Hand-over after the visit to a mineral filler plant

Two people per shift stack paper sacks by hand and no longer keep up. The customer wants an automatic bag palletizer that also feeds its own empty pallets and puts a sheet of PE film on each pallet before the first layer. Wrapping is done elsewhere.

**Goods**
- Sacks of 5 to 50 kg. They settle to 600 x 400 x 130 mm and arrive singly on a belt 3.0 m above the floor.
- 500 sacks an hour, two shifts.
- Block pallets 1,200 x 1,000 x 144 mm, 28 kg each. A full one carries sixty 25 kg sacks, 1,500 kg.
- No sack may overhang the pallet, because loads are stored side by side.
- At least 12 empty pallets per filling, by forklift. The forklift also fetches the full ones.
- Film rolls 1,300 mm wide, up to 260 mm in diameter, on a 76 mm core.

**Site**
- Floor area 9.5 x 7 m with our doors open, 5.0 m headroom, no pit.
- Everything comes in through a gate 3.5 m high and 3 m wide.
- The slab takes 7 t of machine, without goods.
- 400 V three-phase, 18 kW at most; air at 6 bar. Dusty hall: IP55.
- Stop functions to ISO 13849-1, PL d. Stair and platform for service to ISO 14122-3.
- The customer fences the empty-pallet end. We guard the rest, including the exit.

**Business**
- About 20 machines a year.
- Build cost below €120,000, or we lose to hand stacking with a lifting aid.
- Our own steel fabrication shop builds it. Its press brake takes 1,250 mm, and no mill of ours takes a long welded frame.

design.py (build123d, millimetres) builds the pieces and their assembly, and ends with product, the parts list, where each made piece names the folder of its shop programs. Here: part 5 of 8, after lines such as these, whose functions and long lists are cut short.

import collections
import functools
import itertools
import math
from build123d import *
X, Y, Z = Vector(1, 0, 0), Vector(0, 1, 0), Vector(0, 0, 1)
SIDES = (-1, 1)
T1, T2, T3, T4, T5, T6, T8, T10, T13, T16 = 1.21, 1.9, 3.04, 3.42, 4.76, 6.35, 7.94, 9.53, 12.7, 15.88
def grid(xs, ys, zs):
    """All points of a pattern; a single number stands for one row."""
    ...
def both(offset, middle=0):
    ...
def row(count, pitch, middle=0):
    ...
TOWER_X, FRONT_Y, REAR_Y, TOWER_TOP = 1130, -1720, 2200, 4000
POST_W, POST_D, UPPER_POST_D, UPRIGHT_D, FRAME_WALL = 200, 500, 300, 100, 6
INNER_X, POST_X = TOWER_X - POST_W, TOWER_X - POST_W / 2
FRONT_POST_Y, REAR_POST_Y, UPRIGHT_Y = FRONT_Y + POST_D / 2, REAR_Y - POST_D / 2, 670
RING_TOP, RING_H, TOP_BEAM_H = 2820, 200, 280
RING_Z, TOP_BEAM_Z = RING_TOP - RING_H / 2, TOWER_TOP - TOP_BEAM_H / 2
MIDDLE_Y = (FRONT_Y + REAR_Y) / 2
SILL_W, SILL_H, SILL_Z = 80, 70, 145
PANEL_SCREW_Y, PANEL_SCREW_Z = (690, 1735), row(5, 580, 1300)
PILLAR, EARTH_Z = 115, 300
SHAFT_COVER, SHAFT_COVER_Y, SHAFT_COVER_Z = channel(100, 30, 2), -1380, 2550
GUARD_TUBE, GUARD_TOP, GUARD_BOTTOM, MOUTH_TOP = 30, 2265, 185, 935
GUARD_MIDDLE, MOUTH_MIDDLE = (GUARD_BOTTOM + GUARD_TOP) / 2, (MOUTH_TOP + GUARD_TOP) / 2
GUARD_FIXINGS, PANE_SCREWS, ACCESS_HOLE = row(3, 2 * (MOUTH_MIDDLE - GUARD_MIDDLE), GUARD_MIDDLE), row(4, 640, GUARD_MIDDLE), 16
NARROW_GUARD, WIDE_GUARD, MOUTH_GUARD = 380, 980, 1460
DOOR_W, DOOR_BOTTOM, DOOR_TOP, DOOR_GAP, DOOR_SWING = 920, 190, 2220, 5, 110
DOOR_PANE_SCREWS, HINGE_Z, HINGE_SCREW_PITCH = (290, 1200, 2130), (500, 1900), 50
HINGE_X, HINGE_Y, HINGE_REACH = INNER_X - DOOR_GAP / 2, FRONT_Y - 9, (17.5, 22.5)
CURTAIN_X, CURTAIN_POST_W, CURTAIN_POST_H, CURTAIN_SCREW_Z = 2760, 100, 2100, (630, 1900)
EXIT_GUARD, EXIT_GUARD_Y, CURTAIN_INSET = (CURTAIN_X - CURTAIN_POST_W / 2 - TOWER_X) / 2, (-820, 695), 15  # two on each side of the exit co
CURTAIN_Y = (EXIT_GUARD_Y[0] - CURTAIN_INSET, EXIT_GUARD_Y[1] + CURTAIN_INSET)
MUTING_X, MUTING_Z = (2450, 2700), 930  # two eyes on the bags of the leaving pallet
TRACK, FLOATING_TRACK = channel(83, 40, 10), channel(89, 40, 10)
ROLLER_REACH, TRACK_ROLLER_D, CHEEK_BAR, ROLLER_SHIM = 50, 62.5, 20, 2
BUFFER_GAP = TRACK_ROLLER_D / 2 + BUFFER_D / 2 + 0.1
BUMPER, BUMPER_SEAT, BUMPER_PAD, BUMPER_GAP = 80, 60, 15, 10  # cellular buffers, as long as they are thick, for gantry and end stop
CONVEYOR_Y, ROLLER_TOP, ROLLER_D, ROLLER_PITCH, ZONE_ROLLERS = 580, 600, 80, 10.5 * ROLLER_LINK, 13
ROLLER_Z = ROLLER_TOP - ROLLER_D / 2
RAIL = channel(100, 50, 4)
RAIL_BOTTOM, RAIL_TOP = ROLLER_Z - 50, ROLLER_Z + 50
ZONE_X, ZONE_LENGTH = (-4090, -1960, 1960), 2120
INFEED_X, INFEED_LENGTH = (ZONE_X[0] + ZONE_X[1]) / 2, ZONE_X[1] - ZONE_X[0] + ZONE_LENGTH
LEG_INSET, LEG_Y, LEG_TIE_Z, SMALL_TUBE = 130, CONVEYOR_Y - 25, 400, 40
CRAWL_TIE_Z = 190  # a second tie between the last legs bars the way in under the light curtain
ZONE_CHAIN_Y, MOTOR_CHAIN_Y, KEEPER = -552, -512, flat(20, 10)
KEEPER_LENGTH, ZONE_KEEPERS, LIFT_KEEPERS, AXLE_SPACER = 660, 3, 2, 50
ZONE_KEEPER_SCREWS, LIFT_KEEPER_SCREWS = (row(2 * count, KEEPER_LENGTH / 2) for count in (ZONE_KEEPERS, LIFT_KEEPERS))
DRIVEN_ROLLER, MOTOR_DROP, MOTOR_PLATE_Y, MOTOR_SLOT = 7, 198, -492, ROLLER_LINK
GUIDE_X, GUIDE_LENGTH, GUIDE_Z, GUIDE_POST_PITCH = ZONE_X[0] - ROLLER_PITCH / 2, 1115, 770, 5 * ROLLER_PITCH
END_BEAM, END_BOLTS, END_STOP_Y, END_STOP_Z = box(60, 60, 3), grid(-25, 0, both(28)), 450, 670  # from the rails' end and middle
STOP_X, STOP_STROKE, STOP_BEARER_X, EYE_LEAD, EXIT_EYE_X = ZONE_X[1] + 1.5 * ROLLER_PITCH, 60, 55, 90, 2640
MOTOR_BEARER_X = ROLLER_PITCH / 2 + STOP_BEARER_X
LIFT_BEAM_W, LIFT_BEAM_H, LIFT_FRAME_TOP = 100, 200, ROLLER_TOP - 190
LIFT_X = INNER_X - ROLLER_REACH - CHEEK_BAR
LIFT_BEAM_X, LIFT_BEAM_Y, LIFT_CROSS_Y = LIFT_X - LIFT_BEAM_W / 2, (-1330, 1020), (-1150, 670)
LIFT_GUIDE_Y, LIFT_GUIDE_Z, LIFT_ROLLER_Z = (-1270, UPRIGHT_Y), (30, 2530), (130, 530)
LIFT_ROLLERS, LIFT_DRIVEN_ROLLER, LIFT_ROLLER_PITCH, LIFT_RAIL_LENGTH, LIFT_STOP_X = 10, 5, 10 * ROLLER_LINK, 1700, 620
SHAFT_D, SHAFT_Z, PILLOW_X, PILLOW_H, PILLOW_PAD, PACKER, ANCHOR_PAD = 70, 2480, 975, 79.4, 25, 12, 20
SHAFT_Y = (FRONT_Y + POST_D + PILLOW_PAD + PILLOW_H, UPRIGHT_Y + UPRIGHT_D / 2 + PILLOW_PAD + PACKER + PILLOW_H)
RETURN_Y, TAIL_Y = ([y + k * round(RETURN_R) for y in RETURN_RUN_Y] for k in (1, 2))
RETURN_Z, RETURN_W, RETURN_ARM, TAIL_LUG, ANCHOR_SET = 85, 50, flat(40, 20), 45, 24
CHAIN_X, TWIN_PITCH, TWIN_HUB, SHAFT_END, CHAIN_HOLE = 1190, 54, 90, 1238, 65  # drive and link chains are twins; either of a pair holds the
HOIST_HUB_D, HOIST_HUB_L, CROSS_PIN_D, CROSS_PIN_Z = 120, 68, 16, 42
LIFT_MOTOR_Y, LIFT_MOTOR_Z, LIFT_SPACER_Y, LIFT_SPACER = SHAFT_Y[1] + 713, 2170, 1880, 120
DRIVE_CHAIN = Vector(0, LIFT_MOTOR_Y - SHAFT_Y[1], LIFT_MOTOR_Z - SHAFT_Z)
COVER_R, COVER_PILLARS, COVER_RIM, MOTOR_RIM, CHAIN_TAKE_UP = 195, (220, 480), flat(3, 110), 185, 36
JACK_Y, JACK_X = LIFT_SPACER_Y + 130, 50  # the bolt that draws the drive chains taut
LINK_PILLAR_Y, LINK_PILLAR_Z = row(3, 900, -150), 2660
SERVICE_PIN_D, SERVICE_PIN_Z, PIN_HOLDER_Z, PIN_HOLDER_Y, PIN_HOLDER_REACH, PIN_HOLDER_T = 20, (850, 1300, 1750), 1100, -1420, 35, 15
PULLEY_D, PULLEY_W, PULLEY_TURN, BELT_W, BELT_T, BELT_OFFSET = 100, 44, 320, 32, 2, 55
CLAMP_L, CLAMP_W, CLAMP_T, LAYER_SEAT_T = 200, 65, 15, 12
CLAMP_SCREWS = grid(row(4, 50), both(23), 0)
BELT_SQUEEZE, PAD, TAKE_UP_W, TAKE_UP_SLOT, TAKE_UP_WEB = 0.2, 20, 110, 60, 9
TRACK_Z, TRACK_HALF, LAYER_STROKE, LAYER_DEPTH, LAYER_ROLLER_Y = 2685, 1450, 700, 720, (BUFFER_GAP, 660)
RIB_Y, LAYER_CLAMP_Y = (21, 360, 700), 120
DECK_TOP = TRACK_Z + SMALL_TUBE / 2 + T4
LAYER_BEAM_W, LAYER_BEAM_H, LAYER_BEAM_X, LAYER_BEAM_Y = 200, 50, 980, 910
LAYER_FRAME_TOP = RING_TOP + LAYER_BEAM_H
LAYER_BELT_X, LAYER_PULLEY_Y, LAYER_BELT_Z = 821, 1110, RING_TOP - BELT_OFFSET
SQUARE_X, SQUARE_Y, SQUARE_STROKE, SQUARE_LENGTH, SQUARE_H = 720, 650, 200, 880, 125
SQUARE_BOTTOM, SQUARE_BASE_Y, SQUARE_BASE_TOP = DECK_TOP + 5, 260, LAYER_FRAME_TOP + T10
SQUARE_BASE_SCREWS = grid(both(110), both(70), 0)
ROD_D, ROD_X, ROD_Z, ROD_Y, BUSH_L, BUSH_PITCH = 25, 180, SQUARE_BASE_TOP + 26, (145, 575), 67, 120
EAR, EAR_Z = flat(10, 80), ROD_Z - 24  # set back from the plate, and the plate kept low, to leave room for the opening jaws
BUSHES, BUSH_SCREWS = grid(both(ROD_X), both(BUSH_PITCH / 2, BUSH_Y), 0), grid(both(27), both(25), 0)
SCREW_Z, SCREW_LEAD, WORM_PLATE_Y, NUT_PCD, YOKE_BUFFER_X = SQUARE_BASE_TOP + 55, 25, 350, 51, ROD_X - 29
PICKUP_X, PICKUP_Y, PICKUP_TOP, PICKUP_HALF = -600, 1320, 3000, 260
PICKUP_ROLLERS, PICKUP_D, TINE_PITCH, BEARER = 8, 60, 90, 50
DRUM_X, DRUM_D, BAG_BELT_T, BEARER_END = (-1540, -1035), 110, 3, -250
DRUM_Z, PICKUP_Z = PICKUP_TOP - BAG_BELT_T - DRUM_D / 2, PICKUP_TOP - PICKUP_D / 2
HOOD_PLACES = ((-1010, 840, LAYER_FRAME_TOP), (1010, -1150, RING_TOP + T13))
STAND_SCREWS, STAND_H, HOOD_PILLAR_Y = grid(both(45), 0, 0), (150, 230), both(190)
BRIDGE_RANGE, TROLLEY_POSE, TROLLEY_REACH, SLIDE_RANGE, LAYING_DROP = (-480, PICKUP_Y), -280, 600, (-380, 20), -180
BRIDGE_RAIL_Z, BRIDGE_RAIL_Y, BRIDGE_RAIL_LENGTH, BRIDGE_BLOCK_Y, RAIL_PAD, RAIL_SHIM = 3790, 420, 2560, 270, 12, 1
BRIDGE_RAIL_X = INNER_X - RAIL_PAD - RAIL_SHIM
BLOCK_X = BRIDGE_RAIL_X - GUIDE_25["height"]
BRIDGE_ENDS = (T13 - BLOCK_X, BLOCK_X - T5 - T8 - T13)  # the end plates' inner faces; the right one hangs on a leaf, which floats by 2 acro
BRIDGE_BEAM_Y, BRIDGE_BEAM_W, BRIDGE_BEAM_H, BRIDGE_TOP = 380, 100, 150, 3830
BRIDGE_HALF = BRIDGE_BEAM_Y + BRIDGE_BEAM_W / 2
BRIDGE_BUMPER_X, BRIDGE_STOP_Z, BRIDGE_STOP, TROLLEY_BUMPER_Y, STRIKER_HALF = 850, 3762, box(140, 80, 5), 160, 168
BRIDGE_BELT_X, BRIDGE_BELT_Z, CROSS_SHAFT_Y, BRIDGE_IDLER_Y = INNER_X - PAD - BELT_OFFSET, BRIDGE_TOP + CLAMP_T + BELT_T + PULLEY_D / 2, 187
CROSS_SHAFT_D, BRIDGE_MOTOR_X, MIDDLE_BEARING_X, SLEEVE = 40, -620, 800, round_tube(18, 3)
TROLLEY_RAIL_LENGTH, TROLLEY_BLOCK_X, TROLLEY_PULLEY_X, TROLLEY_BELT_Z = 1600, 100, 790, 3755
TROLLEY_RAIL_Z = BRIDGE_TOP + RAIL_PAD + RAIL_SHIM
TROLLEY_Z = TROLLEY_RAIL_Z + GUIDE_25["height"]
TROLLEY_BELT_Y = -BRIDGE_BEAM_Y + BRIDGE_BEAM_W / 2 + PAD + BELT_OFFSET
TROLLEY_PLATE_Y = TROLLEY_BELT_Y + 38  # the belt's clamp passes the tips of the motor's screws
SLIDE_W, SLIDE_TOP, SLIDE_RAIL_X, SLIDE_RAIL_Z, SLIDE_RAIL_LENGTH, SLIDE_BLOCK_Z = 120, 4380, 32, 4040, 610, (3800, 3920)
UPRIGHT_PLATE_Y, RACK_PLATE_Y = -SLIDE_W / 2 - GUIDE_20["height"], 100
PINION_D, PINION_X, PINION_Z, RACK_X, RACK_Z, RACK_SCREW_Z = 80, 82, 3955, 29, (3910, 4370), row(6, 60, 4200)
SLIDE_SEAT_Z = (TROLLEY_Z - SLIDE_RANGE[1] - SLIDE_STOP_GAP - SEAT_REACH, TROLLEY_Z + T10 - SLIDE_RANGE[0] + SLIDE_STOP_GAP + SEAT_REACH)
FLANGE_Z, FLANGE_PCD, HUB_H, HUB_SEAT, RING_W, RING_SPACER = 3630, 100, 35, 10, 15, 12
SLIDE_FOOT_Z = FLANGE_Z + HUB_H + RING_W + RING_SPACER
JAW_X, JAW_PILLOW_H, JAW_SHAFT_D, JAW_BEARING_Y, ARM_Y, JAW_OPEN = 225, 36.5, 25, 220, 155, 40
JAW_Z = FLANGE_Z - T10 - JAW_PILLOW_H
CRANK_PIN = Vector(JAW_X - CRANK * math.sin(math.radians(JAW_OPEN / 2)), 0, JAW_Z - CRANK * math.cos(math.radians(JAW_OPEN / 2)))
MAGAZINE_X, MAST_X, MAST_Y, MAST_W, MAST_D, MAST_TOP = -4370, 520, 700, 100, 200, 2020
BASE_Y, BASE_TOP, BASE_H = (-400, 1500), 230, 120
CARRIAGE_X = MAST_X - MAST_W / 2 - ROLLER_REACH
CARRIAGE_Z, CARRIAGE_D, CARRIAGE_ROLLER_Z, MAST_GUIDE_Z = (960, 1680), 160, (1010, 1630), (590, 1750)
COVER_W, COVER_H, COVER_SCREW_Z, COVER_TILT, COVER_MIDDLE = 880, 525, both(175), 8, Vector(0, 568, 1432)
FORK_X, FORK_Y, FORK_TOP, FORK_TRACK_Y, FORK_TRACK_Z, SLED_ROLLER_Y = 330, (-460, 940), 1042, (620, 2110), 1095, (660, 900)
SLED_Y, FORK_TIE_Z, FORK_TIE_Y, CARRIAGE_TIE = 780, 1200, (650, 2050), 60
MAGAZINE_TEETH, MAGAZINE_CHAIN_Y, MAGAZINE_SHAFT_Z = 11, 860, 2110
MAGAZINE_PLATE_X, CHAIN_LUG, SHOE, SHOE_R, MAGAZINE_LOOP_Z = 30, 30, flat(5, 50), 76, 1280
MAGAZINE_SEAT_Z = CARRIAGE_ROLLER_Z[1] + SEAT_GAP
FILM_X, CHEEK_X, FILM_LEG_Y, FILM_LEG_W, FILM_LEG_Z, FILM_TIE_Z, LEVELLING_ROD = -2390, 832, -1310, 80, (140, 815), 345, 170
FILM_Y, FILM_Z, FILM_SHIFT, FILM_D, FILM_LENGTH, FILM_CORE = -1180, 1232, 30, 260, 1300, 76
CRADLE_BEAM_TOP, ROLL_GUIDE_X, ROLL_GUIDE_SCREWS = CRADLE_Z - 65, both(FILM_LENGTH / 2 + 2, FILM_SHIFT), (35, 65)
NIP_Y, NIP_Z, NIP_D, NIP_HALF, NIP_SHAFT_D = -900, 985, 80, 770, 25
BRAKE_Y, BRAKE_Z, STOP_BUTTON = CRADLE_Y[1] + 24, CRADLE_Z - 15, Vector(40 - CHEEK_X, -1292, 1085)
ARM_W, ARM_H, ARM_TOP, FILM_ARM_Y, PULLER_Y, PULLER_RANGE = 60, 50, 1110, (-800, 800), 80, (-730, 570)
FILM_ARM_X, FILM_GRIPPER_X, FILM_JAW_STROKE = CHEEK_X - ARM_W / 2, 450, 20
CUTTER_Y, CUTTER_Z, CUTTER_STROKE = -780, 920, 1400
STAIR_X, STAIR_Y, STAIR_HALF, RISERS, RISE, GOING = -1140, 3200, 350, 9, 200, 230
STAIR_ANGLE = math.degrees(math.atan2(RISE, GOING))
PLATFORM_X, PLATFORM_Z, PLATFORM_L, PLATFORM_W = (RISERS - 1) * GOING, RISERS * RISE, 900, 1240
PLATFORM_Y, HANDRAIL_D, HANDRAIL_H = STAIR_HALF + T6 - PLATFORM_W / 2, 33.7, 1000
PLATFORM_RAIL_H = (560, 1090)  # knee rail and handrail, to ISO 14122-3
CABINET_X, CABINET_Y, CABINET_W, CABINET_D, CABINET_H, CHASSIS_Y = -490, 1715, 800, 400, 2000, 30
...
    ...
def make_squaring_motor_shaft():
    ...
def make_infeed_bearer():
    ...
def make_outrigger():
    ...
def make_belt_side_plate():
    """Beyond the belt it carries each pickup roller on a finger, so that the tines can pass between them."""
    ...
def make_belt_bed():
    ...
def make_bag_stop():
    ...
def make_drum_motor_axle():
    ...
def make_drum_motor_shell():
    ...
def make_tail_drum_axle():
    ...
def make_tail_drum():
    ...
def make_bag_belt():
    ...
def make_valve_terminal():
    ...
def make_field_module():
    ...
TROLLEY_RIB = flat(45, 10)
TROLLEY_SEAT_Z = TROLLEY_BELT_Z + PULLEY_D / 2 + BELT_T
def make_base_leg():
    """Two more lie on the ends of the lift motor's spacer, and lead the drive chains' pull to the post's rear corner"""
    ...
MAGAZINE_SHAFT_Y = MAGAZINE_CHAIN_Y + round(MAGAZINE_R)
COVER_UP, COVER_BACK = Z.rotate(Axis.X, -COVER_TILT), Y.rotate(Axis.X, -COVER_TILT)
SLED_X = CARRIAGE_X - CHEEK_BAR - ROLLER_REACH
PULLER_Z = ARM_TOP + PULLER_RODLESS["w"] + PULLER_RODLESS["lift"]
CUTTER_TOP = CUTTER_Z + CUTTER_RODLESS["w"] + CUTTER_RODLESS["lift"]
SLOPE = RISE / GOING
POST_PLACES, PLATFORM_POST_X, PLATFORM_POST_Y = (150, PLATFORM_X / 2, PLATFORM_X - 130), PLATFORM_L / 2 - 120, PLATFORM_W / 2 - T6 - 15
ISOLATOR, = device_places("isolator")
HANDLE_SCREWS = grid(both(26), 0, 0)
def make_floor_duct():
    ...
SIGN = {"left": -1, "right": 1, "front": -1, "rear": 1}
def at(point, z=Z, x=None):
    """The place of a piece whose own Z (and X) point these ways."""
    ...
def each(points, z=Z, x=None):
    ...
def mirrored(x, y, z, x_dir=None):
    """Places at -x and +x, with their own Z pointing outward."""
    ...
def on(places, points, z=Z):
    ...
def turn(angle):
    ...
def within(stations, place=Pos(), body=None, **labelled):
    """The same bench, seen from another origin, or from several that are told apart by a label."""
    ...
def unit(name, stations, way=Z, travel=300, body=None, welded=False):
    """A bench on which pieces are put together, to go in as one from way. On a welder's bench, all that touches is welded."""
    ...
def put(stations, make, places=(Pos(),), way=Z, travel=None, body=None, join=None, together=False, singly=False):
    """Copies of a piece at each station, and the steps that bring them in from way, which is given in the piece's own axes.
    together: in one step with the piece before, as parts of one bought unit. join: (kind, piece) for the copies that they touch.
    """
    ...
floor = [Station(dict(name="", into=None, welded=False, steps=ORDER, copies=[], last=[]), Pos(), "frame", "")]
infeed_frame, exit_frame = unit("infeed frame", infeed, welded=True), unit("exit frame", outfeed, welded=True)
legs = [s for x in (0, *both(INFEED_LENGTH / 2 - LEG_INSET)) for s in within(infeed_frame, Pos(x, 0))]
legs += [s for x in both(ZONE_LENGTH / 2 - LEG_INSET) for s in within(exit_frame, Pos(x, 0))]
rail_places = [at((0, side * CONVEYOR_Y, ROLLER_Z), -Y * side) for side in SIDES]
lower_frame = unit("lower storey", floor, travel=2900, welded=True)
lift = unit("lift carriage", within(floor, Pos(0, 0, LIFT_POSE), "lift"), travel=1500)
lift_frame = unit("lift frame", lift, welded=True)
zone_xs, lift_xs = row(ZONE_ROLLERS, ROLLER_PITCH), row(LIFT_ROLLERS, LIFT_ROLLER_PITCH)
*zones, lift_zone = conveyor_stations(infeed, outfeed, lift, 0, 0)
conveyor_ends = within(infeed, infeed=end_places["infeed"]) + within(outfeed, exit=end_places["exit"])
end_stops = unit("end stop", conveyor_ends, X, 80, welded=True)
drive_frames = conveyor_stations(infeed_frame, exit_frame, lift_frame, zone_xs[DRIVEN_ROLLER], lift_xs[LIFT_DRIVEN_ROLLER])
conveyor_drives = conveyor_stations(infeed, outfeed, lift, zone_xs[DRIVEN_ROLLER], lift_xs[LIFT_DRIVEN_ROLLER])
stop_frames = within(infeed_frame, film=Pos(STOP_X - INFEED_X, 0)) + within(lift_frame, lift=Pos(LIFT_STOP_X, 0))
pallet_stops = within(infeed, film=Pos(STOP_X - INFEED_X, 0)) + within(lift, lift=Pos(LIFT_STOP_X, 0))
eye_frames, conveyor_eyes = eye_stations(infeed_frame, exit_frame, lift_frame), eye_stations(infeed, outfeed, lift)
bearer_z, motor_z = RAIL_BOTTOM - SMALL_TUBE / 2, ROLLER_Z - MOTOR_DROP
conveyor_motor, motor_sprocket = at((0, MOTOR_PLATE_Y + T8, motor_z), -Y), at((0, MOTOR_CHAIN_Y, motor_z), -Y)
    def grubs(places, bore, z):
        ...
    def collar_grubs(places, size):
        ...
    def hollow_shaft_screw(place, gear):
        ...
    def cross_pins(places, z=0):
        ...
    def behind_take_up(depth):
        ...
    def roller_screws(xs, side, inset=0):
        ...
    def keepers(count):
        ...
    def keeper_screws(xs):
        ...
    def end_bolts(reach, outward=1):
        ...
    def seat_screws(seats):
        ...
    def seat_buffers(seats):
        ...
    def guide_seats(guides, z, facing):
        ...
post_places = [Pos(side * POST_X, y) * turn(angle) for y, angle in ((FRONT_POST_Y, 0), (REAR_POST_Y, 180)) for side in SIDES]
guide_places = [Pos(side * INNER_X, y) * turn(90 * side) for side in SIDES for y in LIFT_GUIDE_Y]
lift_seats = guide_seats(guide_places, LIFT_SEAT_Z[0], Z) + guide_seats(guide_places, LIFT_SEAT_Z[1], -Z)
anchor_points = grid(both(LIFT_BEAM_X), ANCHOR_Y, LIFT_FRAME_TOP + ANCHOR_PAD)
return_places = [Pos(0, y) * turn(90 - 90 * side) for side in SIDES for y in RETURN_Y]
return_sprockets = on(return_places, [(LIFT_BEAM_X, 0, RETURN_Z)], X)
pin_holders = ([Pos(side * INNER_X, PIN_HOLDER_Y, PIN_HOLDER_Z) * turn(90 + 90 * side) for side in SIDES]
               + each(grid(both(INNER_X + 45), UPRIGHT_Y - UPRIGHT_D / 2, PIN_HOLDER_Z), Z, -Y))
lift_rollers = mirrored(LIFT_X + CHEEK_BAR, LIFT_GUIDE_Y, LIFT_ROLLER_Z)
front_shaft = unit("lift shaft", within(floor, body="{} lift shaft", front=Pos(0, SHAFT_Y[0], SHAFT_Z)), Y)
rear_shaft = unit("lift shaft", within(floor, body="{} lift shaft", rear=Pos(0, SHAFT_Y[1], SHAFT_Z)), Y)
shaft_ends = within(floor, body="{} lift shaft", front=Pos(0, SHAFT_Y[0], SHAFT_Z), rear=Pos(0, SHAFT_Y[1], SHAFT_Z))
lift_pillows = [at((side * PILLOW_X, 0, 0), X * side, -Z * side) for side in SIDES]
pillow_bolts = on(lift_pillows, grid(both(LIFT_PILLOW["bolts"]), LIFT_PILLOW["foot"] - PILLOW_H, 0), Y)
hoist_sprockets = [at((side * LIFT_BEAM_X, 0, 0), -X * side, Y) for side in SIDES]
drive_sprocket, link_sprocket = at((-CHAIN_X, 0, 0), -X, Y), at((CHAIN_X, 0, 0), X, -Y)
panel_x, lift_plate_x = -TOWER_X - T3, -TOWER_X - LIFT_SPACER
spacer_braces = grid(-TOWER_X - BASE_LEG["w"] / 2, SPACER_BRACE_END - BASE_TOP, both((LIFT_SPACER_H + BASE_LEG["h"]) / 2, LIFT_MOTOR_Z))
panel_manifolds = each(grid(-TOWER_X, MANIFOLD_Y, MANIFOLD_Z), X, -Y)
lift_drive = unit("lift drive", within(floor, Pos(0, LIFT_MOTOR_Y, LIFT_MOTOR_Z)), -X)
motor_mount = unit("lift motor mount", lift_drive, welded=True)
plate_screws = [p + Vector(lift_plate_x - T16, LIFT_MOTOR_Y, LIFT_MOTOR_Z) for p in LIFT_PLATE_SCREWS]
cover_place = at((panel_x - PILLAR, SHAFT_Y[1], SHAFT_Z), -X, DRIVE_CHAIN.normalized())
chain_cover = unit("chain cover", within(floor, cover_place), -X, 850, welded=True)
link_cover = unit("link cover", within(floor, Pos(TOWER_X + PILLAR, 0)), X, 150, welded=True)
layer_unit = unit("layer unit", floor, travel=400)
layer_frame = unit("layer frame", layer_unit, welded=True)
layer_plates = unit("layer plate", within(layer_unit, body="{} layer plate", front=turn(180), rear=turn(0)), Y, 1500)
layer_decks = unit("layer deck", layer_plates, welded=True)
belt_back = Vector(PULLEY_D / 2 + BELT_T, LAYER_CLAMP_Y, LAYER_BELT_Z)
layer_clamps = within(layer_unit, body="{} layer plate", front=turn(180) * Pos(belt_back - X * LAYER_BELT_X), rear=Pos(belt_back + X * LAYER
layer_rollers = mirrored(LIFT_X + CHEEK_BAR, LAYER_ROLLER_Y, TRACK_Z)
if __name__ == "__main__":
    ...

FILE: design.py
    track_places = [Pos(side * INNER_X, 0, TRACK_Z) * turn(90 + 90 * side) for side in SIDES]
    layer_motor = at((LAYER_BELT_X, -LAYER_PULLEY_Y, RING_TOP + T13), -Z, -Y)
    squarer_places = dict(front=turn(180) * Pos(0, SQUARE_Y), rear=Pos(0, SQUARE_Y), left=turn(90) * Pos(0, SQUARE_X), right=turn(-90) * Pos(0, SQUARE_X))
    squarers = within(layer_unit, **squarer_places)
    squarer_bases = unit("squaring base", squarers, welded=True)
    squarer_faces = unit("squaring plate", squarers, -Y, 60, "{} squaring plate", welded=True)
    pushers = within(squarers, body="{} squaring plate")
    yokes = unit("yoke", pushers, Y, 60)
    worm_motor = at((0, WORM_PLATE_Y, SCREW_Z), Y, Z)
    bag_frame, bag_infeed = within(layer_frame, Pos(0, PICKUP_Y)), within(layer_unit, Pos(0, PICKUP_Y))

    upper = unit("upper storey", floor, travel=1300)
    upper_frame = unit("upper frame", upper, welded=True)
    upper_posts = [p * Pos(0, (UPPER_POST_D - POST_D) / 2) for p in post_places]
    bridge_rails = [at((side * BRIDGE_RAIL_X, BRIDGE_RAIL_Y, BRIDGE_RAIL_Z), -X * side, Y) for side in SIDES]
    bridge_blocks = [p * Pos(y - BRIDGE_RAIL_Y, 0) for p in bridge_rails for y in both(BRIDGE_BLOCK_Y)]
    bridge_motor = at((BRIDGE_MOTOR_X, CROSS_SHAFT_Y, BRIDGE_BELT_Z), X, Y)
    shaft_pulleys = [at((side * BRIDGE_BELT_X, CROSS_SHAFT_Y, BRIDGE_BELT_Z), -X * side, -Y * side) for side in SIDES]
    bearing_seats = mirrored(TOWER_X, CROSS_SHAFT_Y, BRIDGE_BELT_Z) + [at((MIDDLE_BEARING_X, CROSS_SHAFT_Y, BRIDGE_BELT_Z), -X)]
    cross_bearings = [p * Pos(0, 0, T16 + CROSS_FLANGE["w"] / 2) for p in bearing_seats]
    bridge_frame, bridge = unit("bridge frame", upper, travel=400, body="bridge", welded=True), within(upper, body="bridge")
    leaf = unit("bridge leaf", within(upper, Pos(BLOCK_X - T5, 0, BRIDGE_RAIL_Z)), -X, 60, "bridge", welded=True)
    bumper_pads = [at(p, Y * side) for side in SIDES for p in grid(both(BRIDGE_BUMPER_X), side * (BRIDGE_HALF + BUMPER_PAD / 2), TROLLEY_BELT_Z)]
    stop_reach = BRIDGE_HALF + BUMPER_PAD + BUMPER + BUMPER_GAP + BRIDGE_STOP["w"] / 2
    striker = Vector(sum(BRIDGE_ENDS) / 2, TROLLEY_BUMPER_Y, TROLLEY_Z - TROLLEY_RIB["w"] - BUMPER / 2)
    striker_pads = [at(striker + X * side * (STRIKER_HALF - BUMPER_PAD / 2), X * side, Z) for side in SIDES]
    seat_points = grid(both(BRIDGE_BELT_X), -BRIDGE_BEAM_Y, BRIDGE_TOP + CLAMP_T)
    trolley_rails = each(grid(0, both(BRIDGE_BEAM_Y), TROLLEY_RAIL_Z))
    trolley_motor = at((TROLLEY_PULLEY_X, TROLLEY_PLATE_Y + T10, TROLLEY_BELT_Z), -Y)
    trolley = within(upper, Pos(TROLLEY_POSE, 0), "trolley")
    trolley_frame = unit("trolley frame", trolley, welded=True)
    trolley_blocks = grid(both(TROLLEY_BLOCK_X), both(BRIDGE_BEAM_Y), TROLLEY_RAIL_Z)
    idlers = (within(layer_unit, layer=at((LAYER_BELT_X, LAYER_PULLEY_Y, RING_TOP), -Z, Y))
              + within(upper, left=at((PAD - INNER_X, BRIDGE_IDLER_Y, BRIDGE_BELT_Z), X, -Y), right=at((INNER_X - PAD, BRIDGE_IDLER_Y, BRIDGE_BELT_Z), -X, -Y))
              + within(bridge, trolley=at((-TROLLEY_PULLEY_X, TROLLEY_BELT_Y - BELT_OFFSET, TROLLEY_BELT_Z), Y, -X)))
    take_ups = unit("take-up", idlers, travel=40)
    idler_wheels = unit("idler", within(idlers, Pos(0, 0, BELT_OFFSET)), travel=60)
    clamps = ([s._replace(place=s.place * at((0, 0, 0), -X, Y)) for s in layer_clamps] + [s for p in seat_points for s in within(bridge, at(p, Z, Y))]
              + within(trolley, at((0, TROLLEY_BELT_Y, TROLLEY_SEAT_Z), -Z)))
    slide = unit("slide", trolley, -Z, 720, "slide")
    lower_seats, upper_seats = (mirrored(SLIDE_W / 2, 0, z, facing) for z, facing in zip(SLIDE_SEAT_Z, (Z, -Z)))
    slide_frame = unit("slide frame", slide, welded=True)
    slide_rails = each(grid(both(SLIDE_RAIL_X), -SLIDE_W / 2, SLIDE_RAIL_Z), -Y, Z)
    slide_motor = at((PINION_X, RACK_PLATE_Y + T13, PINION_Z), -Y)
    turn_motor, ring_z = at((0, 0, SLIDE_FOOT_Z + T13), -Z), FLANGE_Z + HUB_H
    gripper = within(trolley, body="gripper")
    gripper_bench = unit("gripper", gripper, -Z, 100)
    gripper_frame = unit("gripper body", gripper_bench, welded=True)
    jaw_places = dict(right=turn(0), left=turn(180))
    jaws = unit("jaw", within(gripper_bench, body="{} jaw", **jaw_places), -Z, 100)
    jaw_frames = unit("jaw frame", jaws, welded=True)
    jaw_pillows = [at((JAW_X, side * JAW_BEARING_Y, JAW_Z), Y * side, X * side) for side in SIDES]
    jaw_cylinders = within(gripper, body="{} jaw cylinder", **jaw_places)
    crank_way = (CRANK_PIN - Vector(JAW_X, 0, JAW_Z)).normalized()
    stand_places = dict(left=Pos(*HOOD_PLACES[0]), right=Pos(*HOOD_PLACES[1]))
    stands = unit("hood stand", within(floor, **stand_places), travel=60, welded=True)
    shelves = within(floor, **{label: place * Pos(0, 0, height + T6) for (label, place), height in zip(stand_places.items(), STAND_H)})

    magazine = unit("magazine", within(floor, Pos(MAGAZINE_X, 0)), Y, 1200)
    mast = unit("mast", magazine, welded=True)
    mast_guides = [Pos(side * (MAST_X - MAST_W / 2), MAST_Y) * turn(90 * side) for side in SIDES]
    mast_seats = guide_seats(mast_guides, MAGAZINE_SEAT_Z, -Z)
    mast_stops = unit("mast stop", within(magazine, left=mast_seats[0], right=mast_seats[1]), -X, 100)
    base_ends = grid(both(MAST_X), (BASE_Y[0] - 25, BASE_Y[1] + 25), 0)
    carriage = unit("magazine carriage", magazine, travel=1100, body="magazine carriage")
    carriage_frame, forks_on = unit("carriage frame", carriage, welded=True), within(magazine, body="magazine carriage")
    fork_tracks = [Pos(side * (CARRIAGE_X - CHEEK_BAR), sum(FORK_TRACK_Y) / 2, FORK_TRACK_Z) * turn(90 + 90 * side) for side in SIDES]
    sled = unit("fork sled", magazine, Y, 2700, "forks")
    sled_frame = unit("fork frame", sled, welded=True)
    fork_cylinder = at((0, sum(FORK_TIE_Y) / 2, FORK_TIE_Z), -Z, -X)
    head = unit("mast head", magazine, welded=True)
    magazine_motor = at((MAGAZINE_PLATE_X + T13, MAGAZINE_SHAFT_Y, MAGAZINE_SHAFT_Z), -X, Z)
    magazine_anchor, magazine_tail = Vector(0, MAGAZINE_CHAIN_Y, CARRIAGE_Z[1] + CHAIN_LUG), Vector(0, MAGAZINE_CHAIN_Y + 32, CARRIAGE_Z[1])
    carriage_cover = at(COVER_MIDDLE - COVER_BACK * T2, COVER_BACK, COVER_UP)
    carriage_rollers, sled_rollers = mirrored(CARRIAGE_X, MAST_Y, CARRIAGE_ROLLER_Z), mirrored(SLED_X, SLED_ROLLER_Y, FORK_TRACK_Z)

    film = unit("film unit", within(floor, Pos(FILM_X, 0)), travel=900)
    film_frame, film_legs = unit("film frame", film, welded=True), unit("film legs", film, -Y, welded=True)
    film_feet = each(grid(both(CHEEK_X - FILM_LEG_W / 2), FILM_LEG_Y, 0) + grid(both(FILM_ARM_X), FILM_ARM_Y[1] - ARM_W / 2, 0))
    nip = unit("nip roller", within(film, Pos(0, NIP_Y, NIP_Z), "nip roller"), travel=250, welded=True)
    nip_axis = within(film, Pos(0, NIP_Y, NIP_Z))
    nip_discs = [at((side * NIP_HALF, 0, 0), -X * side, Z) for side in SIDES]
    film_motor, nip_bearing = at((CHEEK_X + T8, 0, 0), -X, -Z), at((-CHEEK_X - T8 - NIP_FLANGE["w"] / 2, 0, 0), -X)
    puller_cylinders = each(grid(both(FILM_ARM_X), sum(FILM_ARM_Y) / 2, ARM_TOP))
    cutter_cylinder, cutter = at((0, CUTTER_Y, CUTTER_Z), Z, -Y), within(film, Pos(-CUTTER_STROKE / 2, CUTTER_Y, CUTTER_TOP), "cutter")
    puller = within(film, Pos(0, PULLER_Y, PULLER_Z), "puller")
    film_grippers = within(puller, **{label: Pos(SIGN[label] * FILM_GRIPPER_X, 0) for label in ("left", "right")})
    roll_guides = within(film, left=Pos(ROLL_GUIDE_X[0], FILM_Y, CRADLE_BEAM_TOP) * turn(180), right=Pos(ROLL_GUIDE_X[1], FILM_Y, CRADLE_BEAM_TOP))
    stop_button = at(STOP_BUTTON - Y * T5, -Y)

    cabinet = unit("cabinet", within(floor, Pos(CABINET_X, CABINET_Y)), -Y, 450)
    chassis = within(cabinet, Pos(0, CHASSIS_Y + T5))
    cabinet_front = within(cabinet, right=Pos(0, CABINET_FACE), left=Pos(0, CABINET_FACE))
    fan_door, switch_door = ([s] for s in unit("cabinet door", cabinet_front, Y, 80, "{} cabinet door"))
    filter_screws, handle_screws = [p + q for p in FILTER_PLACES for q in FILTER_SCREWS], [ISOLATOR + p for p in HANDLE_SCREWS]
    guard_x, guard_y = TOWER_X - GUARD_TUBE, REAR_Y - GUARD_TUBE
    narrow_y, mouth_y = FRONT_Y + POST_D + NARROW_GUARD / 2, UPRIGHT_Y - UPRIGHT_D / 2 - MOUTH_GUARD / 2
    narrow_places = dict(left=Pos(-guard_x, narrow_y) * turn(-90), right=Pos(guard_x, narrow_y) * turn(90), rear=Pos(-TOWER_X - NARROW_GUARD / 2, guard_y))
    wide_places = dict(right=Pos(guard_x, REAR_Y - POST_D - WIDE_GUARD / 2) * turn(90), rear=Pos(INNER_X - WIDE_GUARD / 2, guard_y) * turn(180))
    mouth_place = Pos(-guard_x, mouth_y) * turn(-90)
    narrow = [s for label, place in narrow_places.items() for s in unit("narrow guard", within(floor, **{label: place}), -X if label == "rear" else -Y, 60)]
    wide, mouth = unit("wide guard", within(floor, **wide_places), -Y, 60), unit("mouth guard", within(floor, mouth_place), -Y, 60)
    narrow_frames, wide_frames, mouth_frame = (unit(f"{name} guard frame", s, welded=True) for name, s in (("narrow", narrow), ("wide", wide), ("mouth", mouth)))
    side_post = unit("guard post", within(floor, Pos(guard_x, narrow_y + (NARROW_GUARD + SMALL_TUBE) / 2) * turn(-90)), -X, 120, welded=True)
    door_places = {label: Pos(SIGN[label] * (DOOR_GAP + DOOR_W / 2), FRONT_Y + GUARD_TUBE / 2) for label in ("left", "right")}
    doors = unit("door", within(floor, body="{} door", **door_places), -Y, 100)
    door_frames = unit("door frame", doors, welded=True)
    stile_x = (DOOR_W - GUARD_TUBE) / 2
    curtain_places = dict(front=Pos(CURTAIN_X, CURTAIN_Y[0]), rear=Pos(CURTAIN_X, CURTAIN_Y[1]) * turn(180))
    exit_places = {f"{label} {k + 1}": Pos(TOWER_X + (k + 0.5) * EXIT_GUARD, y) * turn(angle) for label, y, angle in zip(("front", "rear"), EXIT_GUARD_Y, (0, 180)) for k in (0, 1)}
    exit_guards = unit("exit guard", within(floor, **exit_places), -Y, 60)
    exit_guard_frames = unit("exit guard frame", exit_guards, welded=True)

    exit_joints = ((exit_places["front 2"], 1), (exit_places["rear 2"], -1))  # each outer guard, and its side at the curtain post
    curtain_posts, curtains = unit("curtain post", within(floor, **curtain_places), welded=True), within(floor, **curtain_places)
    stair = unit("stair", within(floor, Pos(STAIR_X, STAIR_Y)), Y, welded=True)
    stair_rails = [Pos(-200, y, RISE - 200 * SLOPE + HANDRAIL_H - 30) * Rot(0, -STAIR_ANGLE, 0) for y in both(STAIR_HALF + T6 + 30 + HANDRAIL_D / 2)]
    platform_rails = each(grid(PLATFORM_X, 0, [PLATFORM_Z + h for h in PLATFORM_RAIL_H]))
    platform_legs = grid((PLATFORM_X + 40, PLATFORM_X + PLATFORM_L - 40), both(PLATFORM_W / 2 - 40, PLATFORM_Y), 0)
    platform_posts = grid(both(PLATFORM_POST_X, PLATFORM_L / 2), both(PLATFORM_POST_Y, PLATFORM_Y), 0) + [Vector(PLATFORM_L - 20, PLATFORM_Y), Vector(20, -STAIR_HALF - 140)]

    def door_hinges(side):
        return [at((side * (HINGE_X - DOOR_GAP - DOOR_W / 2), HINGE_Y - FRONT_Y - GUARD_TUBE / 2, z), Z * side, X * side) for z in HINGE_Z]

    def cabinet_hinges(side):
        return [at((side * CABINET_HINGE_X, 9, z), -Z * side, X * side) for z in CABINET_HINGE_Z]

    def hinge_screws(hinges, reach):
        return lambda side: on(hinges(side), grid(reach, 4, both(HINGE_SCREW_PITCH / 2)), -Y)

    def guard_rails(bottom, top):
        return each(grid(0, 0, (bottom + GUARD_TUBE / 2, top - GUARD_TUBE / 2)))

    def guard_stiles(width, middle=GUARD_MIDDLE):
        return [Pos(0, 0, middle) * Rot(0, angle, 0) * Pos((width - GUARD_TUBE) / 2, 0, -middle) for angle in (0, 180)]

    def guard_screws(place, width, sides=SIDES, heights=GUARD_FIXINGS):
        return [place * at(p, -X * side) for side in sides for p in grid(side * (width / 2 - 3), 0, heights)]

    def earth_points(tower, infeed_bench, exit_bench, mast_bench, film_bench):
        return (within(tower, at((-POST_X, REAR_Y - POST_D, EARTH_Z), -Y)) + within(infeed_bench, at((0, CONVEYOR_Y, EARTH_Z), Y))
                + within(exit_bench, at((ZONE_LENGTH / 2 - LEG_INSET, CONVEYOR_Y, EARTH_Z), Y)) + within(mast_bench, at((MAST_X + MAST_W / 2, MAST_Y, EARTH_Z), X))
                + within(film_bench, at((-FILM_ARM_X, FILM_ARM_Y[1], EARTH_Z), Y)))

    assembly = Compound(children=[
        *put(legs, make_leg_foot, each(grid(0, both(LEG_Y), 0))),  # Leg foot
        *put(legs, make_conveyor_leg, [turn(a) * Pos(0, -LEG_Y) for a in (0, 180)]),  # Conveyor leg
        *put(legs, make_leg_tie, [Pos(0, 0, LEG_TIE_Z)], X, 80),  # Leg tie
        *put(legs[-1:], make_leg_tie, [Pos(0, 0, CRAWL_TIE_Z)], X, 80),  # Leg tie
        *put(infeed_frame, make_infeed_rail, rail_places, -Z),  # Infeed rail
        *put(exit_frame, make_exit_rail, rail_places, -Z),  # Exit rail
        *put(exit_frame, make_muting_tab, each(grid([x - ZONE_X[2] for x in MUTING_X], LEG_Y, 0))),  # Muting tab
        *put(infeed_frame, make_guide_post, each(grid(both(GUIDE_POST_PITCH / 2, GUIDE_X - INFEED_X), -CONVEYOR_Y - 5, 0))),  # Guide post
        *put(infeed_frame, make_pallet_guide, [Pos(GUIDE_X - INFEED_X, 10 - CONVEYOR_Y, GUIDE_Z)]),  # Pallet guide

        *put(floor, make_floor_duct, each(grid(DUCT_X, DUCT_Y, 0)), singly=True),  # Floor duct
        *put(lower_frame, make_post_foot, post_places),  # Post foot
        *put(lower_frame, make_upright_foot, each(grid(both(POST_X), UPRIGHT_Y, 0))),  # Upright foot
        *put(lower_frame, make_left_front_post, [Pos(-POST_X, FRONT_POST_Y)]),  # Left front post
        *put(lower_frame, make_right_front_post, [Pos(POST_X, FRONT_POST_Y)]),  # Right front post
        *put(lower_frame, make_left_rear_post, [Pos(-POST_X, REAR_POST_Y)]),  # Left rear post
        *put(lower_frame, make_right_rear_post, [Pos(POST_X, REAR_POST_Y)]),  # Right rear post
        *put(lower_frame, make_upright, each(grid(both(POST_X), UPRIGHT_Y, 0))),  # Upright
        *put(lower_frame, make_post_cap, [p * Pos(0, 0, RING_TOP - T13) for p in post_places]),  # Post cap
        *put(lower_frame, make_ring_side_beam, each(grid(both(POST_X), MIDDLE_Y, RING_Z)), travel=210),  # Ring side beam
        *put(lower_frame, make_ring_cross_beam, each(grid(0, (FRONT_Y + POST_W / 2, REAR_Y - POST_W / 2), RING_Z)), travel=210),  # Ring cross beam
        *put(lower_frame, make_sill, [Pos(0, FRONT_Y + SILL_W / 2, SILL_Z)], -Y),  # Sill
        *put(lower_frame, make_sill, [Pos(0, REAR_Y - SILL_W / 2, SILL_Z)], Y),  # Sill
        *put(lower_frame, make_rear_guard_post, [Pos(INNER_X - WIDE_GUARD - SMALL_TUBE / 2, guard_y)], Y, 70),  # Rear guard post
        *put(lower_frame, make_floating_lift_guide, guide_places[::2], Y),  # Floating lift guide
        *put(lower_frame, make_lift_guide, guide_places[1::2], Y),  # Lift guide
        *put(lower_frame, make_shaft_cover, [at((0, SHAFT_COVER_Y, SHAFT_COVER_Z), Y)], -Z),  # Shaft cover
        *put(lower_frame, make_flat_arm, [p * Pos((RETURN_PLATE_X + INNER_X) / 2, 0, T16 + RETURN_ARM["h"] / 2) for p in return_places]),  # Flat arm
        *put(lower_frame, make_return_plate, [p * Pos(RETURN_PLATE_X, 0, RETURN_Z) for p in return_places]),  # Return plate
        *put(lower_frame, make_bearing_pad, each(grid(both(PILLOW_X), (SHAFT_Y[0] - PILLOW_H - PILLOW_PAD / 2, SHAFT_Y[1] - PILLOW_H - PACKER - PILLOW_PAD / 2), SHAFT_Z)), Y),  # Bearing pad
        *put(lower_frame, make_motor_spacer, [Pos(-TOWER_X - LIFT_SPACER / 2, LIFT_SPACER_Y, LIFT_MOTOR_Z)], -X),  # Motor spacer
        *put(lower_frame, make_base_leg, each(spacer_braces, Y), -X, 130),  # Base leg
        *put(lower_frame, make_pin_holder, pin_holders, X),  # Pin holder
        *put(lower_frame, make_sensor_tab, [at((POST_X, 0, RING_TOP - RING_H), -Z, Y)]),  # Sensor tab

        *put(lift_frame, make_lift_side_beam, each(grid(both(LIFT_BEAM_X), 0, LIFT_FRAME_TOP - LIFT_BEAM_H / 2))),  # Lift side beam
        *put(lift_frame, make_lift_cross_beam, each(grid(0, LIFT_CROSS_Y, LIFT_FRAME_TOP - LIFT_BEAM_H / 2)), travel=210),  # Lift cross beam
        *put(lift_frame, make_lift_beam_cap, [at((x, LIFT_BEAM_Y[k] + side * T3 / 2, LIFT_FRAME_TOP - LIFT_BEAM_H / 2), Z, X * side) for x in both(LIFT_BEAM_X) for k, side in enumerate(SIDES)], Y),  # Lift beam cap
        *put(lift_frame, make_lift_cheek, [Pos(side * (LIFT_X + CHEEK_BAR / 2), y) * turn(90 - 90 * side) for side in SIDES for y in LIFT_GUIDE_Y], X),  # Lift cheek
        *put(lift_frame, make_anchor_pad, each([p - Z * ANCHOR_PAD / 2 for p in anchor_points])),  # Anchor pad
        *put(lift_frame, make_tail_lug, each(grid(both(LIFT_BEAM_X), TAIL_Y, LIFT_FRAME_TOP - LIFT_BEAM_H)), -Z),  # Tail lug
        *put(lift_frame, make_lift_stub, each(grid(both(LIFT_BEAM_X), both(LEG_Y), 0))),  # Lift stub
        *put(lift_frame, make_lift_rail, rail_places, -Z),  # Lift rail
        *put(drive_frames, make_conveyor_bearer, [Pos(-MOTOR_BEARER_X, 0, bearer_z)], -Z),  # Conveyor bearer
        *put([s for s in drive_frames if s.label != "film"], make_conveyor_bearer, [Pos(MOTOR_BEARER_X, 0, bearer_z)], -Z),  # Conveyor bearer
        *put(stop_frames, make_conveyor_bearer, [Pos(STOP_BEARER_X, 0, bearer_z)], -Z),  # Conveyor bearer
        *put(drive_frames, make_conveyor_motor_plate, [Pos(0, MOTOR_PLATE_Y + T8, motor_z)], -Z),  # Conveyor motor plate
        *put(eye_frames, make_sensor_tab, [Pos(0, LEG_Y, RAIL_TOP)]),  # Sensor tab
        *put(zones, make_chain_keeper, keepers(ZONE_KEEPERS), Y, 60),  # Chain keeper
        *put([lift_zone], make_chain_keeper, keepers(LIFT_KEEPERS), Y, 60),  # Chain keeper
        *put(zones, button_screw(12), keeper_screws(ZONE_KEEPER_SCREWS)),  # Button screw M6x12
        *put([lift_zone], button_screw(12), keeper_screws(LIFT_KEEPER_SCREWS)),  # Button screw M6x12
        *put(zones, make_roller_axle, each(grid(zone_xs, 0, ROLLER_Z), -Y), X, INFEED_LENGTH),  # Roller axle
        *put(zones, make_pallet_roller, each(grid(zone_xs, 0, ROLLER_Z), -Y), body="{} roller {}", together=True),  # Pallet roller
        *put([lift_zone], make_roller_axle, each(grid(lift_xs, 0, ROLLER_Z), -Y), X, LIFT_RAIL_LENGTH),  # Roller axle
        *put([lift_zone], make_pallet_roller, each(grid(lift_xs, 0, ROLLER_Z), -Y), body="{} roller {}", together=True),  # Pallet roller
        *put(zones, bolt(10, 20), roller_screws(zone_xs, -1)),  # Bolt M10x20
        *put(zones, make_axle_spacer, roller_screws(zone_xs, 1, RAIL["wall"] + AXLE_SPACER), X),  # Axle spacer
        *put(zones, bolt(10, 70), roller_screws(zone_xs, 1)),  # Bolt M10x70
        *put([lift_zone], bolt(10, 20), roller_screws(lift_xs, -1)),  # Bolt M10x20
        *put([lift_zone], make_axle_spacer, roller_screws(lift_xs, 1, RAIL["wall"] + AXLE_SPACER), X),  # Axle spacer
        *put([lift_zone], bolt(10, 70), roller_screws(lift_xs, 1)),  # Bolt M10x70
        *put(end_stops, make_end_beam, [Pos(END_BEAM["h"] / 2, 0)]),  # End beam
        *put(end_stops, make_end_cheek, each(grid(0, both(CONVEYOR_Y + T6 / 2), 0))),  # End cheek
        *put(end_stops, make_end_upright, each(grid(END_BEAM["h"] / 2, both(END_STOP_Y), 0))),  # End upright
        *put(conveyor_ends, bolt(8, 25), end_bolts(CONVEYOR_Y + T6)),  # Bolt M8x25
        *put(conveyor_ends, lock_nut(8), end_bolts(CONVEYOR_Y - RAIL["wall"], -1), travel=55, singly=True),  # Lock nut M8
        *put(conveyor_ends[1:], make_bumper, each(grid((END_BEAM["h"] - BUMPER_PAD) / 2, both(END_STOP_Y), END_STOP_Z - ROLLER_Z), -X)),  # Bumper
        *put(zones, make_zone_chain, [at((0, ZONE_CHAIN_Y, ROLLER_Z), -Y)], None),  # Zone chain
        *put([lift_zone], make_lift_roller_chain, [at((0, ZONE_CHAIN_Y, ROLLER_Z), -Y)], None),  # Lift roller chain
        *put(conveyor_drives, make_conveyor_motor, [conveyor_motor], -Z, 70),  # Conveyor motor
        *put(conveyor_drives, make_conveyor_motor_shaft, [conveyor_motor], body="{} conveyor motor", together=True),  # Conveyor motor shaft
        *put(conveyor_drives, screw(8, 30), on([conveyor_motor], gear_bolts(CONVEYOR_GEAR, -GEAR_FLANGE), -Z), singly=True),  # Screw M8x30
        *put(conveyor_drives, lock_nut(8), on([conveyor_motor], gear_bolts(CONVEYOR_GEAR, T8)), travel=20),  # Lock nut M8
        *put(conveyor_drives, make_motor_sprocket, [motor_sprocket], body="{} conveyor motor"),  # Motor sprocket
        *put(conveyor_drives, make_set_screw, grubs([motor_sprocket], CONVEYOR_GEAR["shaft"], HUB_GRUB), body="{} conveyor motor"),  # Set screw
        *put(conveyor_drives, make_motor_chain, [at((0, MOTOR_CHAIN_Y, ROLLER_Z - MOTOR_DROP / 2), -Y, Z)], None),  # Motor chain
        *put(pallet_stops, make_stop_cylinder, [Pos(0, 0, bearer_z)], -Z),  # Stop cylinder
        *put(pallet_stops, make_stop_rod, [Pos(0, 0, bearer_z)], body="{} stop", together=True),  # Stop rod
        *put(pallet_stops, screw(8, 30), each(grid(25, both(50), bearer_z), -X)),  # Screw M8x30
        *put(conveyor_eyes, make_photo_eye, [at((0, LEG_Y + 3, RAIL_TOP + 50), Y)]),  # Photo eye
        *put(lift, make_roller_shim, lift_rollers),  # Roller shim
        *put(lift, make_track_roller, lift_rollers),  # Track roller
        *put(lift, make_thin_nut, each(anchor_points)),  # Thin nut
        *put(lift, make_chain_anchor, each([p + Z * ANCHOR_SET for p in anchor_points])),  # Chain anchor

        *put(floor, make_buffer_seat, lift_seats, travel=100, singly=True),  # Buffer seat
        *put(floor, screw(6, 25), seat_screws(lift_seats), singly=True),  # Screw M6x25
        *put(floor, make_buffer, seat_buffers(lift_seats)),  # Buffer
        *put(floor, make_proximity_switch, on(guide_places[3:], LIFT_SWITCHES, X)),  # Proximity switch
        *put(floor, make_photo_eye, [at((POST_X + 3, 0, RING_TOP - RING_H - 50), X)]),  # Photo eye
        *put(floor, make_service_pin, on(pin_holders, [(PIN_HOLDER_REACH, 0, PIN_HOLDER_T / 2)]), join=("rests", make_pin_holder), singly=True),  # Service pin
        *put(floor, make_return_hub, return_sprockets, -Z),  # Return hub
        *put(floor, make_return_sprocket, return_sprockets, body="return sprocket {1}", together=True),  # Return sprocket
        *put(floor, bolt(20, 80), on(return_sprockets, [Z * -RETURN_W / 2], -Z)),  # Bolt M20x80
        *put(floor, make_thin_nut, on(return_sprockets, [Z * (RETURN_W / 2 + T10)]), travel=25),  # Thin nut
        *put(floor, make_bearing_packer, each(grid(both(PILLOW_X), SHAFT_Y[1] - PILLOW_H - PACKER / 2, SHAFT_Z)), Y),  # Bearing packer
        *put(front_shaft, make_front_lift_shaft),  # Front lift shaft
        *put(rear_shaft, make_rear_lift_shaft),  # Rear lift shaft
        *put(front_shaft + rear_shaft, make_hoist_sprocket, hoist_sprockets, -Z, 500),  # Hoist sprocket
        *put(front_shaft, make_cross_pin, cross_pins(hoist_sprockets, CROSS_PIN_Z), join=("press", make_front_lift_shaft)),  # Cross pin
        *put(rear_shaft, make_cross_pin, cross_pins(hoist_sprockets, CROSS_PIN_Z), join=("press", make_rear_lift_shaft)),  # Cross pin
        *put(front_shaft + rear_shaft, make_lift_pillow_block, lift_pillows, travel=300, body="frame"),  # Lift pillow block
        *put(front_shaft + rear_shaft, make_lift_bearing_ring, lift_pillows, together=True),  # Lift bearing ring
        *put(front_shaft + rear_shaft, make_set_screw, collar_grubs(lift_pillows, LIFT_PILLOW)),  # Set screw
        *put(shaft_ends, bolt(20, 60), pillow_bolts, body="frame", singly=True),  # Bolt M20x60
        *put(floor, make_side_panel, [Pos(panel_x, 0)], -X, 120),  # Side panel
        *put(floor, button_screw(12), each(grid(panel_x, PANEL_SCREW_Y, PANEL_SCREW_Z), -X)),  # Button screw M6x12
        *put(floor, make_grommet, [at(GROMMET - X * TOWER_X, -X)]),  # Grommet
        *put(floor, make_valve_terminal, panel_manifolds[:1]),  # Valve terminal
        *put(floor, make_field_module, panel_manifolds[1:]),  # Field module
        *put(floor, button_screw(20), on(panel_manifolds, grid(0, both(MANIFOLD_SCREWS), -T3), -Z)),  # Button screw M6x20
        *put(floor, lock_nut(6), on(panel_manifolds, grid(0, both(MANIFOLD_SCREWS), 8))),  # Lock nut M6
        *put(shaft_ends[1:], make_drive_sprocket, [drive_sprocket], travel=100),  # Drive sprocket
        *put(shaft_ends, make_link_sprocket, [link_sprocket], travel=100),  # Link sprocket
        *put(shaft_ends[:1], make_cross_pin, cross_pins([link_sprocket]), join=("press", make_front_lift_shaft)),  # Cross pin
        *put(shaft_ends[1:], make_cross_pin, cross_pins([drive_sprocket, link_sprocket]), join=("press", make_rear_lift_shaft)),  # Cross pin
        *put(motor_mount, make_lift_motor_plate, [Pos(lift_plate_x - T16, 0)]),  # Lift motor plate
        *put(motor_mount, make_motor_rim, [at((lift_plate_x, 0, 0), -X, -DRIVE_CHAIN.normalized())], -Z),  # Motor rim
        *put(motor_mount, make_jack_lug, [Pos(lift_plate_x, JACK_Y - LIFT_MOTOR_Y)], X),  # Jack lug
        *put(lift_drive, make_lift_motor, [at((lift_plate_x - T16, 0, 0), X, -Z)], -Z),  # Lift motor
        *put(lift_drive, make_lift_motor_shaft, [at((lift_plate_x - T16, 0, 0), X, Y)], body="lift motor", together=True),  # Lift motor shaft
        *put(lift_drive, screw(16, 45), each(grid(lift_plate_x, both(LIFT_GEAR["bolts"]), both(LIFT_GEAR["bolts"])), X)),  # Screw M16x45
        *put(lift_drive, make_lift_motor_sprocket, [drive_sprocket], -Z, 100, "lift motor"),  # Lift motor sprocket
        *put(lift_drive, make_set_screw, grubs([drive_sprocket], SHAFT_D, 0), travel=110, body="lift motor"),  # Set screw
        *put(floor, make_slot_washer, each(plate_screws, -X)),  # Slot washer
        *put(floor, screw(16, 45), each([p - X * 3 for p in plate_screws], -X)),  # Screw M16x45
        *put(floor, make_thin_nut, [at((lift_plate_x + JACK_X, JACK_Y + 10, LIFT_MOTOR_Z), Y)]),  # Thin nut
        *put(floor, bolt(20, 80), [at((lift_plate_x + JACK_X, LIFT_SPACER_Y + 100 + 80, LIFT_MOTOR_Z), Y)]),  # Bolt M20x80
        *put(floor, make_drive_chain, each([along_drive_chain(DRIVE_CHAIN.length / 2) - X * x for x in both(TWIN_PITCH / 2, CHAIN_X)], X, DRIVE_CHAIN.normalized()), None),  # Drive chain
        *put(floor, make_link_chain, each(grid(both(TWIN_PITCH / 2, CHAIN_X), sum(SHAFT_Y) / 2, SHAFT_Z), X, Y), None),  # Link chain
        *put(floor, make_pillar, each([along_drive_chain(s) + X * panel_x for s in COVER_PILLARS], -X) + each(grid(TOWER_X, LINK_PILLAR_Y, LINK_PILLAR_Z), X)),  # Pillar
        *put(floor, lock_nut(6), each([p - X * TOWER_X for p in PANEL_FITTINGS[:2]], X)),  # Lock nut M6
        *put(chain_cover, make_drive_chain_cover),  # Drive chain cover
        *put(chain_cover, make_drive_chain_rim, way=-Z),  # Drive chain rim
        *put(link_cover, make_link_chain_cover),  # Link chain cover
        *put(link_cover, make_link_chain_rim, [Pos(-COVER_RIM["h"] / 2, 0)], -X),  # Link chain rim
        *put(floor, button_screw(12), on([cover_place], grid(COVER_PILLARS, 0, T2)) + each(grid(TOWER_X + PILLAR + T2, LINK_PILLAR_Y, LINK_PILLAR_Z), X)),  # Button screw M6x12

        *put(layer_frame, make_layer_cross_beam, [turn(a) * Pos(0, LAYER_BEAM_Y, RING_TOP + LAYER_BEAM_H / 2) for a in (0, 180)]),  # Layer cross beam
        *put(layer_frame, make_layer_side_beam, each(grid(both(LAYER_BEAM_X), 0, RING_TOP + LAYER_BEAM_H / 2), Z, Y)),  # Layer side beam
        *put(layer_frame, make_track_hanger, each(grid(both(INNER_X - 12), row(3, LAYER_BEAM_Y), 0)), -Z),  # Track hanger
        *put(layer_frame, make_layer_track, track_places, -Z),  # Layer track
        *put(layer_frame, make_layer_pulley_plate, [Pos(LAYER_BELT_X, -LAYER_PULLEY_Y, RING_TOP)]),  # Layer pulley plate
        *put(layer_frame, make_layer_pulley_plate, [Pos(LAYER_BELT_X, LAYER_PULLEY_Y, RING_TOP + PAD)]),  # Layer pulley plate
        *put(layer_frame, make_flat_arm, each(grid(INNER_X + 70, both(70, LAYER_PULLEY_Y), RING_TOP + PAD / 2)), -Z),  # Flat arm
        *put(layer_frame, make_outrigger, [Pos(BEARER_END + BEARER / 2, 0, RING_TOP + BEARER / 2)]),  # Outrigger
        *put(bag_frame, make_infeed_bearer, each(grid(0, both(PICKUP_HALF - BEARER / 2), RING_TOP + BEARER / 2))),  # Infeed bearer
        *put(bag_frame, make_belt_side_plate, each(grid(0, both(PICKUP_HALF + T6 / 2), 0)), travel=220),  # Belt side plate
        *put(bag_frame, make_belt_bed, [Pos(0, 0, PICKUP_TOP - BAG_BELT_T - T3)], travel=60),  # Belt bed
        *put(bag_frame, make_bag_stop, [Pos(BEARER_END + 10, 0)]),  # Bag stop
        *put(layer_unit, make_buffer, on(track_places, [X * TRACK["wall"]], X)),  # Buffer
        *put(layer_decks, make_layer_side_bar, each(grid(both(LIFT_X + CHEEK_BAR / 2), 0, TRACK_Z))),  # Layer side bar
        *put(layer_decks, make_layer_rib, each(grid(0, RIB_Y, TRACK_Z))),  # Layer rib
        *put(layer_decks, make_layer_deck, [Pos(0, 0, DECK_TOP - T4)]),  # Layer deck
        *put(layer_decks, make_layer_skin, [Pos(0, 0, TRACK_Z - SMALL_TUBE / 2 - T1)], -Z),  # Layer skin
        *put(layer_decks, make_layer_clamp_seat, lambda side: [Pos(belt_back + X * (side * LAYER_BELT_X + LAYER_SEAT_T / 2))]),  # Layer clamp seat

        *put(layer_plates, make_roller_shim, layer_rollers),  # Roller shim
        *put(layer_plates, make_track_roller, layer_rollers),  # Track roller
        *put(layer_unit, make_buffer, on(track_places, grid(TRACK["wall"], both(LAYER_OPEN_Y + BUFFER_GAP), 0), X)),  # Buffer
        *put(layer_unit, make_proximity_switch, on(track_places[1:], LAYER_SWITCHES, -Z)),  # Proximity switch
        *put(layer_unit, make_layer_motor, [layer_motor], -Z),  # Layer motor
        *put(layer_unit, make_layer_motor_shaft, [layer_motor], body="layer pulley", together=True),  # Layer motor shaft
        *put(layer_unit, screw(8, 25), on([layer_motor], gear_bolts(LAYER_GEAR, T13))),  # Screw M8x25
        *put(layer_unit, make_keyed_pulley, [layer_motor * Pos(0, 0, T13 + BELT_OFFSET)], body="layer pulley"),  # Keyed pulley
        *put(layer_unit, make_set_screw, grubs([layer_motor], 25, T13 + BELT_OFFSET), travel=50, body="layer pulley"),  # Set screw
        *put(take_ups[:1], make_take_up, [Pos(0, 0, -PAD / 2)]),  # Take up
        *put(idlers[:1], screw(10, 30), behind_take_up(T13)),  # Screw M10x30
        *put(idlers[:1], make_idler_pin),  # Idler pin
        *put(idler_wheels[:1], make_idler, body="{} idler"),  # Idler
        *put(idler_wheels[:1], make_idler_outer_ring, travel=40, body="{} idler", join=("press", make_idler)),  # Idler outer ring
        *put(idler_wheels[:1], make_idler_inner_ring, together=True),  # Idler inner ring
        *put(idlers[:1], make_washer, [Pos(0, 0, IDLER_PIN_END)], travel=20),  # Washer
        *put(idlers[:1], screw(12, 80), [Pos(0, 0, IDLER_PIN_END + 2.5)]),  # Screw M12x80
        *put(layer_unit, make_layer_belt, [at((LAYER_BELT_X, 0, LAYER_BELT_Z), Z, Y)], None),  # Layer belt
        *put(clamps[:2], make_belt_clamp, travel=12),  # Belt clamp
        *put(clamps[:2], bolt(8, 25), each([p + Z * CLAMP_T for p in CLAMP_SCREWS])),  # Bolt M8x25
        *put(squarer_bases, make_squaring_base, [Pos(0, SQUARE_BASE_Y, LAYER_FRAME_TOP)]),  # Squaring base
        *put(squarer_bases, make_worm_plate, [Pos(0, WORM_PLATE_Y + T10, SCREW_Z)]),  # Worm plate
        *put(squarers, screw(8, 30), each([p + Vector(0, SQUARE_BASE_Y, SQUARE_BASE_TOP) for p in SQUARE_BASE_SCREWS])),  # Screw M8x30
        *put(squarers, make_rod_bushing, each([p + Z * SQUARE_BASE_TOP for p in BUSHES])),  # Rod bushing
        *put(squarers, screw(6, 50), on(each([p + Z * (SQUARE_BASE_TOP + 42) for p in BUSHES]), BUSH_SCREWS)),  # Screw M6x50
        *put(squarers, make_squaring_motor, [worm_motor], X),  # Squaring motor
        *put(squarers, make_squaring_motor_shaft, [worm_motor * turn(-90)], body="{} squaring screw", together=True),  # Squaring motor shaft
        *put(squarers, screw(6, 20), on([worm_motor], gear_bolts(WORM_GEAR, T10))),  # Screw M6x20
        *put(pushers, make_guide_rod, each(grid(both(ROD_X), 0, ROD_Z)), Y, 280),  # Guide rod
        *put(squarer_faces, make_squaring_plate, [at((0, 0, SQUARE_BOTTOM + SQUARE_H / 2), Y)]),  # Squaring plate
        *put(squarer_faces, make_squaring_arm, each(grid(both(ROD_X - 30), 0, 0)), Y),  # Squaring arm
        *put(squarer_faces, make_squaring_ear, [Pos(0, ROD_Y[0] - EAR["w"] / 2, EAR_Z)], Y),  # Squaring ear
        *put(yokes, make_yoke, [Pos(0, ROD_Y[1] + T13, SCREW_Z)], Y),  # Yoke
        *put(yokes, make_buffer, each(grid(both(YOKE_BUFFER_X), ROD_Y[1], ROD_Z), -Y)),  # Buffer
        *put(pushers, screw(10, 25), each(grid(both(ROD_X), ROD_Y[0] - EAR["w"], ROD_Z), -Y) + each(grid(both(ROD_X), ROD_Y[1] + T13, ROD_Z), Y)),  # Screw M10x25
        *put(squarers, make_ball_screw, [worm_motor], travel=400, body="{} squaring screw", join=("clamp", make_squaring_motor_shaft)),  # Ball screw
        *put(pushers, make_ball_nut, [at((0, ROD_Y[1] + T13, SCREW_Z), Y)], together=True),  # Ball nut
        *put(squarers, screw(8, 30), hollow_shaft_screw(worm_motor * turn(-90), WORM_GEAR), body="{} squaring screw"),  # Screw M8x30
        *put(pushers, screw(6, 25), each([p + Z * SCREW_Z for p in nut_screws(ROD_Y[1] + T13 + 12)], Y)),  # Screw M6x25
        *put(bag_infeed, make_tail_drum_axle, [at((DRUM_X[0], 0, DRUM_Z), Y)], -Y, 170),  # Tail drum axle
        *put(bag_infeed, make_tail_drum, [at((DRUM_X[0], 0, DRUM_Z), Y)], body="tail drum", together=True),  # Tail drum
        *put(bag_infeed, make_drum_motor_axle, [at((DRUM_X[1], 0, DRUM_Z), Y)], -Y, 170),  # Drum motor axle
        *put(bag_infeed, make_drum_motor_shell, [at((DRUM_X[1], 0, DRUM_Z), Y)], body="bag belt", together=True),  # Drum motor shell
        *put(bag_infeed, screw(10, 25), [at((x, side * (PICKUP_HALF + T6), DRUM_Z), Y * side) for side in SIDES for x in DRUM_X]),  # Screw M10x25
        *put(bag_infeed, make_bag_belt, [at((sum(DRUM_X) / 2, 0, DRUM_Z), Y)], None),  # Bag belt
